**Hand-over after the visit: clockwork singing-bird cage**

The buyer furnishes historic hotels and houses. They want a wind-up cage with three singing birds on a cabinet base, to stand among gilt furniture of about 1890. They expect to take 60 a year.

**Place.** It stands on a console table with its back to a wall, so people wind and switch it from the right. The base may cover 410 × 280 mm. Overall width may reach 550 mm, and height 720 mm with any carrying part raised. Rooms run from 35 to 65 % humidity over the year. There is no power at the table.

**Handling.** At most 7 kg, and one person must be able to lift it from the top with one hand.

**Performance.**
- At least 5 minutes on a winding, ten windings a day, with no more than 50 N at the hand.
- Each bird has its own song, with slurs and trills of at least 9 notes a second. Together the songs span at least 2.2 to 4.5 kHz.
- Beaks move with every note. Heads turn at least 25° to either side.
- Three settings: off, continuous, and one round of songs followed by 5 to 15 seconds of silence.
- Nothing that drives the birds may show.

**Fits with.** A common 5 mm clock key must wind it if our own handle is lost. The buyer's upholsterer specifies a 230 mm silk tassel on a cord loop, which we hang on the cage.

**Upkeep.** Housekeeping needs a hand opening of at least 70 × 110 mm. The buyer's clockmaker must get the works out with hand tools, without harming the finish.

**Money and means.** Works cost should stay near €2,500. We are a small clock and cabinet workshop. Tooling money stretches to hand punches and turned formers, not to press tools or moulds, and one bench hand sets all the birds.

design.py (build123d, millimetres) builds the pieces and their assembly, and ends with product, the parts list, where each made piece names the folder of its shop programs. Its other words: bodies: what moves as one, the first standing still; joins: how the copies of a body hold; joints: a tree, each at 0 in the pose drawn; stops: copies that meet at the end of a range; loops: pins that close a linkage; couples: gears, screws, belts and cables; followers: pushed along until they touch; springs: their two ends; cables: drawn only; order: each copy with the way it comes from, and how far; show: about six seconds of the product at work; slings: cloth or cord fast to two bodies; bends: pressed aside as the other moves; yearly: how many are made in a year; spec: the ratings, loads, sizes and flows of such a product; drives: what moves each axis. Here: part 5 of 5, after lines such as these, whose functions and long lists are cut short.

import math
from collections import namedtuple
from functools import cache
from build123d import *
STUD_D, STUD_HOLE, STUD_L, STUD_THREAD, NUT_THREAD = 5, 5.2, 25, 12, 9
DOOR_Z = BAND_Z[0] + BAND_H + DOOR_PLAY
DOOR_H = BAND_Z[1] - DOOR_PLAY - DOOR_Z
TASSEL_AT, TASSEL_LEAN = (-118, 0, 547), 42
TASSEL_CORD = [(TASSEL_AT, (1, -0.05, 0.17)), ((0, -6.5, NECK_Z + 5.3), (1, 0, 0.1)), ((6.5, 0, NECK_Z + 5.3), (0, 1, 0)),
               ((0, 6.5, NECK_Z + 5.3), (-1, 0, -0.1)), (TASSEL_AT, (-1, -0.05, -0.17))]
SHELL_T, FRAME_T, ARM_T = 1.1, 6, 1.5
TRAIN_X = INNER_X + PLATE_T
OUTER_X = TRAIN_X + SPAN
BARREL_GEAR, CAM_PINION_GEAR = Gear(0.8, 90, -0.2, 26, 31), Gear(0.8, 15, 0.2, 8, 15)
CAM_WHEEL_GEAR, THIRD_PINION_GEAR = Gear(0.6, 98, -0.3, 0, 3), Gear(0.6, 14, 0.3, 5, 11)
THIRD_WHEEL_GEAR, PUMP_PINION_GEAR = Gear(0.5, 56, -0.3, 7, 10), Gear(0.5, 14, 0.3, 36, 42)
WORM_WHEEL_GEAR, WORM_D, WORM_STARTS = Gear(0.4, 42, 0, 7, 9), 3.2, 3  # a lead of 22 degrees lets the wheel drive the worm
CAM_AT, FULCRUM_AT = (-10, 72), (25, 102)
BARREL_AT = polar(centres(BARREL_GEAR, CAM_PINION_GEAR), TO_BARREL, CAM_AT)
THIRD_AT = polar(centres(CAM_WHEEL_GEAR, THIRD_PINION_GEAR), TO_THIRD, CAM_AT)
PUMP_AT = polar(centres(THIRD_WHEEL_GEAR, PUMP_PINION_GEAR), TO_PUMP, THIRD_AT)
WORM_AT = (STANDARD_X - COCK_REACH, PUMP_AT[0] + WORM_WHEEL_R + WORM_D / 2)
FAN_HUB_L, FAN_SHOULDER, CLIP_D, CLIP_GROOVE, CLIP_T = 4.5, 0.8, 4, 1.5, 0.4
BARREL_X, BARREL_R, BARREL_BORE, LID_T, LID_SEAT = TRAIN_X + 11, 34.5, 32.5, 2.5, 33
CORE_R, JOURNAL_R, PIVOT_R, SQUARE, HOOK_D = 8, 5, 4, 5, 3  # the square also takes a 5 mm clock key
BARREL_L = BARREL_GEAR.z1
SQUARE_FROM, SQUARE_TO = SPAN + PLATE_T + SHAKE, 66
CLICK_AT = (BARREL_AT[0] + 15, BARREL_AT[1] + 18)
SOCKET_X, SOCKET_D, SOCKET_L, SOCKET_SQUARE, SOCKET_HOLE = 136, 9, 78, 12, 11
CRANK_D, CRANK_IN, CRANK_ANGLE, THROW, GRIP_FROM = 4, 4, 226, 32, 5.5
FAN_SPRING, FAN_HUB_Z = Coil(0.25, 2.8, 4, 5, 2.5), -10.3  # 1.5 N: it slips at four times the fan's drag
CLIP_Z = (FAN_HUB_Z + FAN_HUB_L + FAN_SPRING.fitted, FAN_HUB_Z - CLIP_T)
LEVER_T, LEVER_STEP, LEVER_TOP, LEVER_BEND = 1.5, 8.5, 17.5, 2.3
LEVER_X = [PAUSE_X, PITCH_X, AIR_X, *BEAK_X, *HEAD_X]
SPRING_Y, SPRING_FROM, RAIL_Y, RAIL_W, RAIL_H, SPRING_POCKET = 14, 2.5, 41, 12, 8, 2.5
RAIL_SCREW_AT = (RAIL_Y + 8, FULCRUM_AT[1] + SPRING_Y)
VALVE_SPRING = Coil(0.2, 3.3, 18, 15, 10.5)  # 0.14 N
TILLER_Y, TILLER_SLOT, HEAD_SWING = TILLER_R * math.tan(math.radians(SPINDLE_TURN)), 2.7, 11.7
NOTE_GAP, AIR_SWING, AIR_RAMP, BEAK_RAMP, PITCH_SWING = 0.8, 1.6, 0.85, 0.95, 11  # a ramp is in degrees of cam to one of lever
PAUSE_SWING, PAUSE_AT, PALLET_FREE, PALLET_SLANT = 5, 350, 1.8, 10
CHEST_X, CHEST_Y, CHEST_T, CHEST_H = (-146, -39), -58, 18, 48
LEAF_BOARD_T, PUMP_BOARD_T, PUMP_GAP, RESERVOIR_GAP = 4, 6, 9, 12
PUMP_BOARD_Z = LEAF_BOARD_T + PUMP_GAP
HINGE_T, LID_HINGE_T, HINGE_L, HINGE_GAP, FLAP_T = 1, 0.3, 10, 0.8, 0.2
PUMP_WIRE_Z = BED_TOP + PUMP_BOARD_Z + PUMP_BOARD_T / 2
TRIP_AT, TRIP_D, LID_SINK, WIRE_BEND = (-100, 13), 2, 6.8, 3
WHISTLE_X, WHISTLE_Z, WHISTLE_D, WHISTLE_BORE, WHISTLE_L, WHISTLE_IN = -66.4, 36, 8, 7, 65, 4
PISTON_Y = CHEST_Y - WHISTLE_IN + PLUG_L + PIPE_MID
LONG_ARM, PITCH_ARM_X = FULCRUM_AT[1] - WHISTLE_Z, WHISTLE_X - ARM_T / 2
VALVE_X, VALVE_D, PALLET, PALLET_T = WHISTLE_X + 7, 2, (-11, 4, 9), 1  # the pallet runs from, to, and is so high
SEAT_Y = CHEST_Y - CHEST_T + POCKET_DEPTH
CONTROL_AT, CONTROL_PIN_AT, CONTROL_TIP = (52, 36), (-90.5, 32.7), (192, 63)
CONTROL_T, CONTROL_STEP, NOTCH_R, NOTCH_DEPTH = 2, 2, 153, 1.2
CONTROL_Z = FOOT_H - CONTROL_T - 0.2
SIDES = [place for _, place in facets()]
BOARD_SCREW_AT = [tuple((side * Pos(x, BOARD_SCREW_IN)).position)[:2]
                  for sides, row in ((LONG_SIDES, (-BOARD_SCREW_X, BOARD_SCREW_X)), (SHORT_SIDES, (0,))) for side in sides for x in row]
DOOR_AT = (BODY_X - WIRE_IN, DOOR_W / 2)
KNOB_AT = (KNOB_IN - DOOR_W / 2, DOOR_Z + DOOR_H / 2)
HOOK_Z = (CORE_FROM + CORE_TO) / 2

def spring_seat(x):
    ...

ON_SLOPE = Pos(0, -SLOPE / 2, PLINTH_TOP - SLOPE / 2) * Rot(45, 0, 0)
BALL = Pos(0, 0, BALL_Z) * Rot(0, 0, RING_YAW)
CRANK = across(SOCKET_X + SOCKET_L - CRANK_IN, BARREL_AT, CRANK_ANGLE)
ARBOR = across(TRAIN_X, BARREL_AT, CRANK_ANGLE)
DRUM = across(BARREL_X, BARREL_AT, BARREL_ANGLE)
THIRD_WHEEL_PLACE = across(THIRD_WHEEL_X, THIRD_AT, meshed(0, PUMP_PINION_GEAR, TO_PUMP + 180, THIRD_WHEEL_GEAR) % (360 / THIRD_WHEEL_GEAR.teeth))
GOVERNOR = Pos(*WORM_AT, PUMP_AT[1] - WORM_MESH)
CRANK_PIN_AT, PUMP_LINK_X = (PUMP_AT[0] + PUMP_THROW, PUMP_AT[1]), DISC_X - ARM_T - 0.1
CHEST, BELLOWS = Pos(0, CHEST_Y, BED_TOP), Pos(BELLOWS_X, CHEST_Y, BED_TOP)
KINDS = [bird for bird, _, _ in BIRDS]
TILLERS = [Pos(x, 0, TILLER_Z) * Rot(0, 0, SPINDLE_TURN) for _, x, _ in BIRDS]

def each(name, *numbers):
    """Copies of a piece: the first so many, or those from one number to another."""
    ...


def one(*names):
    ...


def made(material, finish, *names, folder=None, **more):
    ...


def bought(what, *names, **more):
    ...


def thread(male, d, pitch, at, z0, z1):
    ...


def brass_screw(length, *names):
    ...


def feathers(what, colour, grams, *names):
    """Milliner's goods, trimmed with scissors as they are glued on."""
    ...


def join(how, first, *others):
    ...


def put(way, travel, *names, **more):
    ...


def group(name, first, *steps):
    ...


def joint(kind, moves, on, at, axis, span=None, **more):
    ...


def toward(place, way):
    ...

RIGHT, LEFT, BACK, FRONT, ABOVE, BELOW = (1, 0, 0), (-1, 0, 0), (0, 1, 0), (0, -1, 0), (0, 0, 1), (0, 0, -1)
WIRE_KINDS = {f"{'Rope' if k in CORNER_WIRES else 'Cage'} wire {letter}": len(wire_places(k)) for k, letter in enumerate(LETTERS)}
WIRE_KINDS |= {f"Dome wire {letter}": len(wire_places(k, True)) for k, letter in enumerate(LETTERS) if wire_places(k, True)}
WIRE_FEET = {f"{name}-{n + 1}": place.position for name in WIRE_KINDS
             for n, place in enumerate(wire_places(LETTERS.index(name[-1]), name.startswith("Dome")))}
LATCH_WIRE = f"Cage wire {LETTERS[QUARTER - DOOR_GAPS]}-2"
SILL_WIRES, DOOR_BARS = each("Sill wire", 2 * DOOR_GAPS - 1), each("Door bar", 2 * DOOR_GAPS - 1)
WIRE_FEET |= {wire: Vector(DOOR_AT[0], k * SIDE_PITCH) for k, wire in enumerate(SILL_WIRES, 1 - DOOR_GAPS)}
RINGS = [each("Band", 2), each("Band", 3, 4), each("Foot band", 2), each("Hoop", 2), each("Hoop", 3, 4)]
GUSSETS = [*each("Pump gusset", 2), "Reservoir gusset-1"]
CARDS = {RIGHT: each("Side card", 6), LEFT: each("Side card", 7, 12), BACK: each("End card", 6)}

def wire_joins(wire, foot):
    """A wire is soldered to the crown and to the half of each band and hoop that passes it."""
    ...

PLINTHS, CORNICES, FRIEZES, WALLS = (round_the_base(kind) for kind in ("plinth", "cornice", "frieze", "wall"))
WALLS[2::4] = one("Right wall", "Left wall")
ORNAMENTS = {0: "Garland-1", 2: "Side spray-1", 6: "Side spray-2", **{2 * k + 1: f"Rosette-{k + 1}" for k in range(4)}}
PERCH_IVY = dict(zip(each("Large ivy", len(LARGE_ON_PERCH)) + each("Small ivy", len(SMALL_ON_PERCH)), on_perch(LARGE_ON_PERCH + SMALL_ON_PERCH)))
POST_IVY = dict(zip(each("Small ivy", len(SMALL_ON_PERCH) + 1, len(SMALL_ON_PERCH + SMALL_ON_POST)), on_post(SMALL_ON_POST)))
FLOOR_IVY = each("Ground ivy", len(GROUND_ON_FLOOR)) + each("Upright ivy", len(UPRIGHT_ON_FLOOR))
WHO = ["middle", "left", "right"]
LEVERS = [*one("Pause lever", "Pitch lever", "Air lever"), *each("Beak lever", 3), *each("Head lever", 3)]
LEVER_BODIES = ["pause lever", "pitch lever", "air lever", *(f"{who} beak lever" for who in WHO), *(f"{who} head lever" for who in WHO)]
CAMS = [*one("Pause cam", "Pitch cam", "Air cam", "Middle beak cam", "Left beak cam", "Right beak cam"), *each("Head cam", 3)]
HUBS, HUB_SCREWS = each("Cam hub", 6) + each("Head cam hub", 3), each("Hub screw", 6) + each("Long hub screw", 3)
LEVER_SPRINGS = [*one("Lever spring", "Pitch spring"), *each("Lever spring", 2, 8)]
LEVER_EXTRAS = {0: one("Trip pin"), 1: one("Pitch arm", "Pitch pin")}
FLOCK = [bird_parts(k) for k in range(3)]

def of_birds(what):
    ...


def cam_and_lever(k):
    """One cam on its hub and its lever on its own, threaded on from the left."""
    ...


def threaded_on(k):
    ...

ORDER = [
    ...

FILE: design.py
    group("barrel", "Winding arbor", put(toward(ARBOR, BACK), 20, "Arbor hook"), put(RIGHT, 70, "@drum"),
          put(None, 0, "Mainspring", in_place="wound"), put(LEFT, 25, "Barrel lid")),
    group("cam arbor", "Cam arbor", put(RIGHT, 30, "Cam pinion"), put(ABOVE, 15, "Cross pin-2")),
    group("cam wheel", "Cam hub-7", put(RIGHT, 12, "Cam pin-7"), put(RIGHT, 10, "Cam wheel")),
    group("third arbor", "Third arbor", put(RIGHT, 25, "Third wheel"), put(toward(THIRD_WHEEL_PLACE, BACK), 10, "Train screw-1")),
    group("pump rod", "Pump rod", put(RIGHT, 20, "Pump pinion"), put(ABOVE, 10, "Train screw-2")),
    group("inner plate", "Inner plate", put(LEFT, 10, "Fulcrum rod"), put(LEFT, 10, "Rail"), put(RIGHT, 15, "Rail screw-1")),
    group("top cock", "Worm cock-1", put(ABOVE, 15, "End plate")),
    group("governor", "Worm", put(ABOVE, 15, "@top cock"), put(BELOW, 20, "Worm cock-2")),
    group("fan", "Fan hub", put(BELOW, 10, "Fan")),
    *(step for k in range(9) for step in cam_and_lever(k)),
    group("bedplate", "Bedplate", put(ABOVE, 10, "Valve guide", "Control nut", *each("Frame pin", 4))),
    group("whistle", "Whistle", put(FRONT, 15, "Whistle plug"), put(BELOW, 10, "Whistle saddle")),
    group("piston", "Piston", put(LEFT, 10, "Piston pin")),
    group("valve", "Valve rod", put(FRONT, 10, "Pallet"), put(BACK, 110, "Pallet leather")),
    group("pump board", "Pump board", put(BACK, 20, "Pump wire"), put(ABOVE, 10, "Leather hinge-1")),
    group("reservoir board", "Reservoir board", put(ABOVE, 15, "Trip wire"), put(ABOVE, 10, "Lid hinge"),
          put(ABOVE, 10, "Spill flap"), put(ABOVE, 10, "Spill weight")),
    group("bellows", "Wind chest", put(BACK, 10, *each("Valve flap", 2)), put(FRONT, 20, *each("Valve flap", 3, 4)), put(FRONT, 115, "@valve"),
          put(FRONT, 15, "Valve spring"), put(FRONT, 10, "Chest cover"), put(BACK, 10, *each("Fixed board", 2)), put(BACK, 100, "@pump board"),
          put(ABOVE, 10, "@reservoir board"), *(put(BACK, 110, name) for name in GUSSETS), *(put(way, 10, *cards) for way, cards in CARDS.items()),
          put(LEFT, 10, "Hinge seal-1"), put(RIGHT, 10, "Hinge seal-2"), put(ABOVE, 10, "Reservoir spring"),
          put(ABOVE, 20, "Chest screw-3"), put(BACK, 10, "@whistle")),
    group("bottom board", "Bottom board", put(BELOW, 15, *each("Control stop", 2))),
    group("control", "Control lever", put(ABOVE, 10, "Stop pin")),
    group("movement", "Outer plate", put(LEFT, 10, *each("Pillar", 4)), put(RIGHT, 15, *each("Pillar screw", 4)), put(LEFT, 80, "@barrel"),
          put(LEFT, 60, "@cam arbor"), put(LEFT, 60, "@third arbor"), put(LEFT, 60, "@pump rod"), put(LEFT, 240, "@cam wheel"),
          put(ABOVE, 15, "Hub screw-7"),
          put(LEFT, 230, "@inner plate"), put(LEFT, 15, *each("Pillar screw", 5, 8)), put(RIGHT, 25, "Ratchet"),
          put(toward(ARBOR, BACK), 20, "Cross pin-1"),
          put(RIGHT, 10, "Click"), put(RIGHT, 12, "Click pin"), put(RIGHT, 10, "Click spring"), put(RIGHT, 10, *each("Blade screw", 2)),
          *(step for k in sorted(range(9), key=lambda k: -LEVER_X[k]) for step in threaded_on(k)),
          put(LEFT, 80, "Standard"), put(LEFT, 15, "Rail screw-2"), put(LEFT, 40, "Worm wheel"), put(ABOVE, 10, "Train screw-3"),
          put(None, 0, "@governor", path=[[0, 2, 0], [-40, 0, 0]]), put(LEFT, 8, *each("Cock pin", 4)), put(LEFT, 7, *each("Cock screw", 4)),
          put(BACK, 10, "Fan clip-1"), put(BELOW, 12, "Fan spring"), put(BELOW, 10, "@fan"), put(BACK, 10, "Fan clip-2"),
          put(LEFT, 15, "Crank disc"), put(ABOVE, 10, "Train screw-4"), put(BELOW, 15, "@piston"),
          put(BELOW, 25, "@bedplate"), put(BELOW, 12, *each("Frame screw", 6)), put(FRONT, 140, "@bellows"),
          put(BELOW, 20, *each("Chest screw", 2)), put(BELOW, 12, "Frame screw-7"),
          put(LEFT, 12, "Pump link"), put(LEFT, 10, "Link pin-4"), put(LEFT, 10, "Leather nut")),
    group("perch", "Post foot", put(ABOVE, 15, "Post"), put(ABOVE, 15, "Post cap"), put(RIGHT, 10, "Perch arm-1"), put(LEFT, 10, "Perch arm-2"),
          put(None, 0, "Post vine", *each("Perch vine", 2), *each("Post binding", 2), in_place="wound"),
          *(put(toward(place, ABOVE), 10, leaf) for leaf, place in (PERCH_IVY | POST_IVY).items()), put(BELOW, 10, *each("Berry", 2))),
    *of_birds("order"),
    group("floor", "Floor", put(BELOW, 10, *each("Floor pillar", 4)), put(ABOVE, 15, *each("Floor screw", 4)),
          put(ABOVE, 10, "Floor cloth"), *(put(ABOVE, 30, leaf) for leaf in FLOOR_IVY),
          put(ABOVE, 50, "@left bird"), put(ABOVE, 50, "@right bird"), put(ABOVE, 120, "@middle bird"),
          put(BELOW, 30, *each("Stand washer", 3)), put(BELOW, 30, *each("Stand nut", 3)), *(put(BELOW, 20, f"@{who} tiller") for who in WHO),
          put(toward(TILLERS[0], BACK), 10, *each("Tiller screw", 3)), put(BELOW, 10, *each("Rod shoe", 3)), *of_birds("dressing")),
    group("works", "@movement", put(ABOVE, 135, "@floor"), put(BELOW, 15, *each("Pillar screw", 9, 12)), put(FRONT, 10, *each("Shoe screw", 3))),
    group("door", "Door frame", put(BACK, 5, "Door knuckle"), put(LEFT, 5, *DOOR_BARS), put(RIGHT, 8, "Door knob"),
          put(LEFT, 8, "Door washer"), put(LEFT, 8, "Door button")),
    group("finial", "Finial neck", put(ABOVE, 10, "Lower ball"), put(ABOVE, 8, "Ring"), put(ABOVE, 15, "Upper ball")),
    group("lower hoop", "Hoop-1", put(LEFT, 5, "Hoop-2"), put(FRONT, 5, "Seam strap-7"), put(BACK, 5, "Seam strap-8")),
    group("cage", "Hoop-3", put(LEFT, 5, "Hoop-4"), put(FRONT, 5, "Seam strap-9"), put(BACK, 5, "Seam strap-10"),
          *(put(ABOVE, 320, *(wire for wire in WIRE_FEET if wire.startswith(kind))) for kind in ("Cage", "Dome", "Rope")),
          put(BELOW, 300, "@door"), put(BELOW, 170, "@lower hoop"),
          put(RIGHT, 5, *SILL_WIRES), *(put(way, 120, name) for name, way in zip(each("Band", 4) + each("Foot band", 2), [FRONT, BACK] * 3)),
          put(BELOW, 12, *each("Seam strap", 2)), put(ABOVE, 12, *each("Seam strap", 3, 6)),
          put(ABOVE, 10, "Crown disc"), put(BELOW, 430, "Crown dish"), put(ABOVE, 35, "@finial"), put(BELOW, 15, "Pendant nut")),
    put(None, 0, PLINTHS[0]),
    *(put(ABOVE, 100, name) for name in PLINTHS[1:] + WALLS + CORNICES),
    *(put(toward(side * ON_SLOPE, ABOVE), 10, name) for side, name in zip(SIDES, FRIEZES)),
    *(put(toward(SIDES[k], FRONT), 15, name) for k, name in ORNAMENTS.items()),
    put(BACK, 15, "Cage cleat-1"), put(FRONT, 15, "Cage cleat-2"),
    put(BELOW, 20, "@bottom board"), put(BELOW, 20, *each("Board screw", len(BOARD_SCREW_AT))),
    put(BELOW, 10, *each("Foot", 4)), put(BELOW, 35, *each("Foot screw", 4)),
    put(ABOVE, 135, "@works"), put(BELOW, 10, *each("Bed washer", 3)), put(BELOW, 20, *each("Bed screw", 3)),
    put(BELOW, 45, "@control"), put(BELOW, 25, "Control screw"), put(BELOW, 10, "Detent spring"), put(BELOW, 12, *each("Detent screw", 2)),
    put(ABOVE, 240, "@cage"), put(FRONT, 20, "Band screw-1"), put(BACK, 20, "Band screw-2"),
    group("crank", "Crank socket", put(RIGHT, 20, "Socket core"), put(toward(CRANK, RIGHT), 15, "Crank arm"), put(RIGHT, 15, "Cross pin-3"),
          put(RIGHT, 50, "Grip collar-1"), put(RIGHT, 50, "Crank grip"), put(RIGHT, 12, "Grip collar-2")),
    put(RIGHT, 50, "@crank"), put(LEFT, 30, "Tassel"),
]

GILT = "gold"
product = {
    "name": "Clockwork cage with three singing birds",
    "yearly": 60,
    "pieces": {
        **made("beech", GILT, "Long plinth", "Short plinth", "Corner plinth", "Long wall", "Right wall", "Left wall", "Corner wall",
               "Long cornice", "Short cornice", "Corner cornice"),
        **made("beech", GILT, "Long frieze", "Short frieze", "Corner frieze", "Garland", "Side spray", "Rosette"),
        **made("plywood", "plywood", "Bottom board", "Floor", "Cage cleat", "Chest cover", "Fixed board", "Pump board", "Reservoir board"),
        **made("beech", "black paint", "Foot"),
        **made("maple", "maple", "Head cam", "Wind chest"),
        **made("beech", "#dc9040 paint", "Crank grip"),
        **made("felt", "#c9b592 felt", "Floor cloth", "Door washer"),
        **made("leather", "#ece0c8 leather", "Pump gusset", "Reservoir gusset", "Leather hinge", "Valve flap", "Spill flap", "Pallet leather",
               "Lid hinge", "Hinge seal", "Leather nut"),
        **made("card", "#ece0c8 card", "Side card", "End card", flexible=True),
        **made("brass C260", "brass", *(kind for kind in WIRE_KINDS if not kind.startswith("Rope"))),
        **bought("twisted square brass wire 1.8 mm, soft, by the length", "Rope wire J", "Rope wire M", material="brass C260", finish="brass"),
        **made("brass C260", "brass", "Sill wire", "Foot band", "Band", "Hoop", "Crown disc", "Crown dish", "Lower ball",
               "Upper ball", "Ring", "Seam strap", "Fan",
               "Door frame", "Door knuckle", "Door bar", "Door button", "Post", "Perch arm", "Large tail arm", "Small tail arm",
               "Neck crank", "Neck fork", "Rod yoke",
               "Bedplate", "Inner plate", "Outer plate", "Pitch arm", "Standard", "Cam wheel", "Worm cock", "Pause cam", "Pitch cam",
               "Air cam", "Middle beak cam",
               "Left beak cam", "Right beak cam", "Spill weight", "Long spacer", "End spacer", "Whistle", "Pallet", "Pump link"),
        **made("brass C360", "brass", "Finial neck", threads=[thread(True, STUD_D, 0.8, (0, 0), STUD_THREAD - STUD_L, -STUD_L)]),
        **made("brass C360", "brass", "Pendant nut", threads=[thread(False, STUD_D, 0.8, (0, 0), 0, NUT_THREAD)]),
        **made("brass C360", "brass", "Door knob", "Post foot", "Post cap", "Stand", "Large frame", "Small frame", "Tiller collar", "Pillar",
               "Barrel", "Barrel lid", "Grip collar", "Third wheel", "Crank disc", "Worm wheel", "Fan hub", "Cam hub", "Head cam hub",
               "Lever hub", "Set collar", "Rail", "Whistle plug", "Whistle saddle", "Piston", "Valve guide", "Floor pillar", "Rod shoe"),
        **made("brass C260", "#75603c paint", "Large ivy", "Upright ivy"),
        **made("brass C260", "#856640 paint", "Small ivy", "Ground ivy"),
        **made("copper", "#9a6428 paint", "Perch vine", "Post vine", "Post binding"),
        **made("stainless steel 304", "stainless steel", "Large spindle", "Small spindle", "Neck"),
        **made("steel C45", "steel", "Winding arbor", "Barrel hook", "Ratchet", "Click", "Crank socket", "Crank arm", "Cam arbor",
               "Cam pinion", "Third arbor", "Pump pinion", "Pump rod", "Arbor hook", "Socket core", "Stop arm",
               "Worm", "Fulcrum rod", "Pause lever", "Pitch lever", "Air lever", "Beak lever", "Head lever", "Valve rod"),
        **made("free-cutting steel 11SMnPb30", "blackened steel", "Link pin", "Click pin", "Control screw"),
        **made("spring steel", "blackened steel", "Control lever"),
        **made("mild steel S235", "blackened steel", "Pump wire", "Trip wire"),
        **made("spring steel", "steel", "Large rod", "Small rod", "Large beak wire", "Small beak wire", "Lever spring", "Valve spring",
               "Pitch spring", "Fan spring", "End plate"),
        **made("spring steel", "steel", "Reservoir spring", flexible=True),
        **made("spring steel", "steel", "Click spring", "Detent spring", folder="flat_spring", flexible=True),
        **made("resin", "#5a2e1c paint", "Large left shell", "Large right shell"),
        **made("resin", "#1b1b20 paint", "Black left shell", folder="small_left_shell"),
        **made("resin", "#1b1b20 paint", "Black right shell", folder="small_right_shell"),
        **made("resin", "#b08d62 paint", "Buff left shell", folder="small_left_shell"),
        **made("resin", "#b08d62 paint", "Buff right shell", folder="small_right_shell"),
        **made("resin", "#43342a paint", "Large head", "Small head", "Large beak", "Small beak"),
        **feathers("pad of brown pheasant feathers on muslin, 80 x 60", "#5a2e1c", 0.8, "Large left plumage", "Large right plumage"),
        **feathers("pad of black hackle feathers on muslin, 55 x 45", "#1b1b20", 0.4, "Black left plumage", "Black right plumage"),
        **feathers("pad of buff partridge feathers on muslin, 55 x 45", "#b08d62", 0.4, "Buff left plumage", "Buff right plumage"),
        **feathers("pad of cream neck feathers on muslin, 45 x 35", "#dcc590", 0.2, "Large left hood", "Large right hood"),
        **feathers("pad of cream neck feathers on muslin, 30 x 20", "#dcc590", 0.1, "Small left hood", "Small right hood"),
        **feathers("bound spray of five tail feathers, 55 mm", "#43342a", 0.3, "Large tail"),
        **feathers("bound spray of five tail feathers, 30 mm", "#43342a", 0.15, "Small tail"),
        **bought("WOOD 3x16", "Board screw"), **bought("WOOD 3.5x25", "Foot screw"),
        **brass_screw(12, "Band screw", "Chest screw"), **brass_screw(8, "Detent screw"),
        # Machine screws, set screws and nuts go in with thread-locking varnish
        **bought("ISO7045 M4x10", "Pillar screw"), **bought("ISO7045 M3x5", "Frame screw", "Blade screw", "Cock screw"),
        **bought("ISO7045 M3x10", "Rail screw"), **bought("ISO7045 M3x12", "Cam screw"),
        **bought("ISO7045 M4x16", "Bed screw"), **bought("ISO7089 M4", "Bed washer"), **bought("ISO10642 M4x12", "Floor screw"),
        **bought("ISO4026 M3x3", "Train screw", "Collar screw"), **bought("ISO4026 M3x4", "Tiller screw"),
        **bought("ISO4026 M3x8", "Hub screw"), **bought("ISO4026 M3x10", "Long hub screw"), **bought("ISO4026 M2x3", "Shoe screw"),
        **bought("ISO4035 M6", "Stand nut"), **bought("CLINCH M4", "Control nut"), **bought("ISO7089 M6", "Stand washer"),
        **bought("ISO2338 1x6", "Tail pin"), **bought("ISO2338 1x10", "Beak pin"), **bought("ISO2338 1.5x12", "Neck pin"),
        **bought("ISO2338 2.5x6", "Piston pin", "Frame pin", "Cock pin"), **bought("ISO2338 2.5x8", "Cam pin", "Pitch pin"),
        **bought("ISO2338 2x24", "Tiller", "Trip pin"), **bought("ISO2338 4x12", "Control stop"),
        **bought("slotted spring pin ISO 8752, 2 x 10", "Cross pin", material="spring steel", finish="blackened steel"),
        **bought("ISO2338 2x35", "Stop pin"), **bought("ISO2338 1.5x6", "Steady pin"), **bought("DIN6799 1.5", "Fan clip", flexible=True),
        **bought("hole-end clock mainspring 25 x 0.4 x 2600", "Mainspring", material="spring steel", finish="blackened steel", grams=204,
                 flexible=True),
        **bought("glass bird's eye 4 mm", "Large eye", material="glass", finish="black plastic"),
        **bought("glass bird's eye 2.5 mm", "Small eye", material="glass", finish="black plastic"),
        **bought("glass bead 7 mm", "Berry", material="glass", finish="#b3a78e plastic"),
        **bought("silk curtain tassel 230 mm with cord loop", "Tassel", material="fabric", finish="#f1e8d0 fabric", grams=90),
    },
    "bodies": {
        "case": [],
        "winding arbor": one("Winding arbor", "Arbor hook", "Ratchet", "Cross pin-1"),
        "crank": one("Crank socket", "Socket core", "Crank arm", "Cross pin-3") + each("Grip collar", 2),
        "grip": one("Crank grip"),
        "click": one("Click"),
        "barrel": one("Barrel", "Barrel lid", "Barrel hook", "Mainspring"),
        "cams": [*one("Cam arbor", "Cam pinion", "Cross pin-2", "Cam wheel", "Cam hub-7", "Hub screw-7"), *CAMS, *HUBS, *HUB_SCREWS,
                 *each("Cam screw", 9), *each("Cam pin", 7)],
        "third arbor": one("Third arbor", "Third wheel", "Train screw-1"),
        "pump crank": [*one("Pump pinion", "Pump rod", "Worm wheel", "Crank disc", "Stop arm", "Link pin-4"), *each("Train screw", 2, 5)],
        "fan": one("Worm", "Fan spring") + each("Fan clip", 2),
        "fan wings": one("Fan hub", "Fan"),
        "pump link": one("Pump link"),
        "pump": one("Pump board", "Pump wire", "Leather nut") + each("Hinge seal", 2),
        "reservoir": one("Reservoir board", "Trip wire", "Spill flap", "Spill weight"),
        **{body: [lever, f"Lever hub-{k + 1}", *LEVER_EXTRAS.get(k, [])] for k, (body, lever) in enumerate(zip(LEVER_BODIES, LEVERS))},
        "piston": one("Piston", "Piston pin"),
        "valve": one("Valve rod", "Pallet", "Pallet leather"),
        "control": one("Control lever", "Stop pin"),
        "door": [*one("Door frame", "Door knuckle", "Door washer"), *DOOR_BARS],
        "door catch": one("Door knob", "Door button"),
        "ring": one("Ring"),
        "tassel": one("Tassel"),
        **{name: body for bird in FLOCK for name, body in bird["bodies"].items()},
    },
    "joins": [
        *(row for ring in (PLINTHS, WALLS, CORNICES) for k in range(8) for row in join("glue", ring[k - 1], ring[k])),
        *(row for k in range(8) for row in join("glue", WALLS[k], PLINTHS[k], CORNICES[k]) + join("glue", PLINTHS[k], FRIEZES[k])),
        *(row for k, name in ORNAMENTS.items() for row in join("glue", WALLS[k], name)),
        *join("glue", "Floor", "Floor cloth"), *(row for n in (1, 2) for row in join("glue", f"Long cornice-{n}", f"Cage cleat-{n}")),
        *(row for wire, foot in WIRE_FEET.items() for row in wire_joins(wire, foot)),
        *(row for k in range(2 * len(RINGS)) for row in join("solder", f"Seam strap-{k + 1}", *RINGS[k // 2])),
        *join("solder", "Lower ball", "Finial neck", "Upper ball"), *join("solder", "Door frame", "Door knuckle", *DOOR_BARS),
        *join("solder", "Crown disc", "Finial neck"), *join("solder", "Door knob", "Door button"),
        *join("solder", "Post", "Post foot", "Post cap", *each("Perch arm", 2)), *join("solder", "Post", "Post vine", *each("Post binding", 2)),
        *join("solder", "Perch arm-1", "Perch vine-1"), *join("solder", "Perch arm-2", "Perch vine-2"),
        *join("glue", "Perch arm-1", *each("Berry", 2)),
        *([leaf, f"Perch arm-{1 + (place.position.X < 0)}", "solder"] for leaf, place in PERCH_IVY.items()),
        *join("solder", "Post", *POST_IVY), *join("glue", "Floor cloth", *FLOOR_IVY),
        *of_birds("joins"),
        *join("press", "Barrel", "Barrel lid", "Barrel hook"), *join("press", "Winding arbor", "Arbor hook", "Cross pin-1"),
        *join("press", "Cross pin-3", "Crank arm", "Socket core"), *join("glue", "Crank arm", *each("Grip collar", 2)),
        *join("press", "Cross pin-2", "Cam arbor", "Cam pinion"), *join("solder", "Cam hub-7", "Cam wheel"),
        *(row for hub, cam in zip(HUBS[:6], CAMS) for row in join("solder", hub, cam)),
        *(row for k, lever in enumerate(LEVERS) for row in join("solder", f"Lever hub-{k + 1}", lever)),
        *(row for n in range(1, 8) for row in join("press", f"Cam hub-{n}", f"Cam pin-{n}")), *join("press", "Pitch arm", "Pitch pin"),
        *join("press", "Standard", *each("Cock pin", 4)), *join("press", "Bedplate", "Control nut", *each("Frame pin", 4)),
        *join("solder", "Fan hub", "Fan"), *join("solder", "Worm cock-1", "End plate"), *join("press", "Crank disc", "Link pin-4"),
        *join("solder", "Inner plate", "Fulcrum rod"), *join("press", "Outer plate", "Click pin"),
        *join("solder", "Pause lever", "Trip pin"), *join("solder", "Lever hub-2", "Pitch arm"),
        *join("glue", "Wind chest", "Chest cover", "Whistle", *each("Fixed board", 2), *each("Valve flap", 4), "Leather hinge", "Lid hinge"),
        *join("glue", "Fixed board-1", "Pump gusset-1"), *join("glue", "Fixed board-2", "Pump gusset-2", "Reservoir gusset"),
        *join("glue", "Pump board", "Pump wire", "Leather hinge-1", *each("Pump gusset", 2), *each("Hinge seal", 2)),
        *join("glue", "Pump wire", "Leather nut"),
        *join("glue", "Reservoir board", "Trip wire", "Lid hinge", "Reservoir gusset", "Spill flap"),
        *join("glue", "Spill flap", "Spill weight"), *join("glue", "Wind chest", *GUSSETS),
        *([name, GUSSETS[k // 2], "glue"] for cards in CARDS.values() for k, name in enumerate(cards)),
        *join("solder", "Whistle", "Whistle plug", "Whistle saddle"), *join("press", "Piston", "Piston pin"), *join("solder", "Valve rod", "Pallet"),
        *join("glue", "Pallet", "Pallet leather"), *join("press", "Bedplate", "Valve guide"), *join("solder", "Control lever", "Stop pin"),
        *join("glue", "Bottom board", *each("Control stop", 2)),
    ],

    "joints": [
        joint("hinge", "winding arbor", "case", (OUTER_X, *BARREL_AT), RIGHT),
        joint("slide", "crank", "winding arbor", (SOCKET_X, *BARREL_AT), RIGHT, (0, 50), comes_out=True),
        joint("hinge", "grip", "crank", (CRANK * Pos(THROW, 0, 20)).position, RIGHT),
        joint("hinge", "click", "case", (TRAIN_X + SQUARE_FROM, *CLICK_AT), RIGHT, (-1, 8)),
        joint("hinge", "barrel", "case", (BARREL_X, *BARREL_AT), RIGHT),
        joint("hinge", "cams", "case", (TRAIN_X, *CAM_AT), RIGHT),
        joint("hinge", "third arbor", "case", (TRAIN_X, *THIRD_AT), RIGHT),
        joint("hinge", "pump crank", "case", (TRAIN_X, *PUMP_AT), RIGHT),
        joint("hinge", "fan", "case", (*WORM_AT, PUMP_AT[1]), ABOVE),
        joint("hinge", "fan wings", "fan", (GOVERNOR * Pos(0, 0, FAN_HUB_Z + FAN_HUB_L / 2)).position, ABOVE, holds_by=one("Fan spring", "Fan hub")),
        joint("hinge", "pump", "case", (BELLOWS * Pos(0, HINGE_GAP / 2, PUMP_BOARD_Z + PUMP_BOARD_T + HINGE_T / 2)).position, RIGHT,
              (-1, 1), flexes="Leather hinge-1"),
        joint("hinge", "pump link", "pump", (PUMP_LINK_X + ARM_T / 2, PUMP_AT[0], PUMP_WIRE_Z), RIGHT),
        joint("hinge", "reservoir", "case", (BELLOWS * Pos(0, HINGE_GAP / 2, CHEST_H + LID_HINGE_T / 2)).position, RIGHT, (-LID_SINK, 0),
              flexes="Lid hinge-1", holds_by="load"),
        *(joint("hinge", body, "case", (x, *FULCRUM_AT), RIGHT, span) for body, x, span in zip(
            LEVER_BODIES, LEVER_X, [(-PAUSE_SWING, PAUSE_SWING), (-PITCH_SWING, PITCH_SWING), (-AIR_SWING, 0), *((-bird.swing, 0) for bird in KINDS),
                                    *[(0, HEAD_SWING)] * 3])),
        joint("slide", "piston", "case", (WHISTLE_X, PISTON_Y, WHISTLE_Z), BACK, (-13, 13)),
        joint("slide", "valve", "case", (VALVE_X, SEAT_Y, WHISTLE_Z), FRONT, (0, 1.3)),
        joint("hinge", "control", "case", (*CONTROL_AT, CONTROL_Z), BELOW, (-CONTROL_STEP, CONTROL_STEP),
              holds_by=one("Detent spring", "Control lever")),
        joint("hinge", "door", "case", (*DOOR_AT, DOOR_Z + DOOR_H / 2), ABOVE, (0, 165), after={"door catch": 90}, holds_by="hand"),
        joint("hinge", "door catch", "door", (DOOR_AT[0], *KNOB_AT), RIGHT, holds_by=one("Door washer", "Door button")),
        joint("hinge", "ring", "case", BALL.position, toward(BALL, RIGHT), slack=True),
        joint("ball", "tassel", "case", TASSEL_AT, ABOVE, slack=True),
        *of_birds("joints"),
    ],
    # The motor is the mainspring, between the barrel and the arbor that the click holds to the outer plate
    "drives": [{"joint": "barrel", "by": one("Outer plate", "Barrel"), "rated": 0.9, "peak": 1.3, "speed": 6.4}],
    "stops": [
        {"joint": "control", "at": -CONTROL_STEP, "between": one("Control lever", "Control stop-1")},
        {"joint": "control", "at": CONTROL_STEP, "between": one("Control lever", "Control stop-2")},
        {"joint": "reservoir", "at": -LID_SINK, "between": one("Trip wire", "Fixed board-2")},
        {"joint": "door", "at": 0, "between": one("Door frame", LATCH_WIRE)},
    ],
    "couples": [
        {"follows": "cams", "drive": "barrel", "ratio": -BARREL_GEAR.teeth / CAM_PINION_GEAR.teeth, "between": one("Cam pinion", "Barrel")},
        {"follows": "third arbor", "drive": "cams", "ratio": -CAM_WHEEL_GEAR.teeth / THIRD_PINION_GEAR.teeth,
         "between": one("Third arbor", "Cam wheel")},
        {"follows": "pump crank", "drive": "third arbor", "ratio": -THIRD_WHEEL_GEAR.teeth / PUMP_PINION_GEAR.teeth,
         "between": one("Pump pinion", "Third wheel")},
        {"follows": "fan", "drive": "pump crank", "ratio": -WORM_WHEEL_GEAR.teeth / WORM_STARTS, "between": one("Worm", "Worm wheel"),
         "starts": WORM_STARTS},
        # Piston, spindles and heads are moved by a pin in a fork; each ratio is the mean over the swing
        {"follows": "piston", "drive": "pitch lever", "ratio": LONG_ARM * math.tan(math.radians(PITCH_SWING)) / PITCH_SWING,
         "between": one("Piston pin", "Pitch arm")},
        *of_birds("couples"),
    ],
    "followers": [
        {"joint": "click", "between": one("Click", "Ratchet"), "toward": -1},
        {"joint": "pause lever", "between": one("Pause lever", "Pause cam", "Stop pin"), "toward": 1},
        *({"joint": body, "between": [lever, cam], "toward": 1} for body, lever, cam in list(zip(LEVER_BODIES, LEVERS, CAMS))[1:]),
        {"joint": "valve", "between": one("Valve rod", "Air lever"), "toward": -1},
        *of_birds("followers"),
    ],
    "loops": [
        {"between": ["pump link", "pump crank"], "at": [PUMP_LINK_X + ARM_T / 2, *CRANK_PIN_AT], "axis": RIGHT},
    ],
    "springs": [
        {"copy": "Mainspring-1", "from": ["winding arbor", list((ARBOR * Pos(0, CORE_R, HOOK_Z)).position)],
         "to": ["barrel", list((DRUM * Pos(0, BARREL_BORE, BARREL_L / 2)).position)]},
        *({"copy": LEVER_SPRINGS[k], "from": [body, list(spring_seat(x).position)],
           "to": ["case", [x + LEVER_T / 2, RAIL_Y + SPRING_POCKET, RAIL_SCREW_AT[1]]]} for k, (body, x) in enumerate(zip(LEVER_BODIES, LEVER_X))),
        {"copy": "Valve spring-1", "from": ["valve", [VALVE_X, SEAT_Y - 2 * PALLET_T, WHISTLE_Z]],
         "to": ["case", [VALVE_X, SEAT_Y - 2 * PALLET_T - VALVE_SPRING.fitted, WHISTLE_Z]]},
        {"copy": "Fan spring-1", "from": ["fan wings", list((GOVERNOR * Pos(0, 0, FAN_HUB_Z + FAN_HUB_L)).position)],
         "to": ["fan", list((GOVERNOR * Pos(0, 0, CLIP_Z[0])).position)]},
    ],
    "bends": [one("Click spring", "Click"), one("Detent spring", "Control lever"), one("Reservoir spring", "Reservoir board"),
              *([name, "Pump board-1" if k < 4 else "Reservoir board-1"] for cards in CARDS.values() for k, name in enumerate(cards) if k not in (0, 3))],
    "slings": [["Pump gusset-1", "case", "pump"], ["Pump gusset-2", "case", "pump"], ["Reservoir gusset-1", "case", "reservoir"]],
    # Nothing is electric: the mainspring is the only supply, and the only cord is the tassel's loop round the finial.
    "cables": [{"d": 2.5, "finish": "#f1e8d0 fabric",
                "through": [["tassel" if at == TASSEL_AT else "case", list(at), list(way)] for at, way in TASSEL_CORD]}],
    "order": ORDER,
    "show": [{"move": {"control": -CONTROL_STEP}, "seconds": 0.3}, {"move": {"winding arbor": -360}, "seconds": 1.2},
             {"move": {"control": 0}, "seconds": 0.3}, {"move": {"barrel": -60}, "seconds": 6, "steady": True}],
    "spec": {"grams": 6000},
}
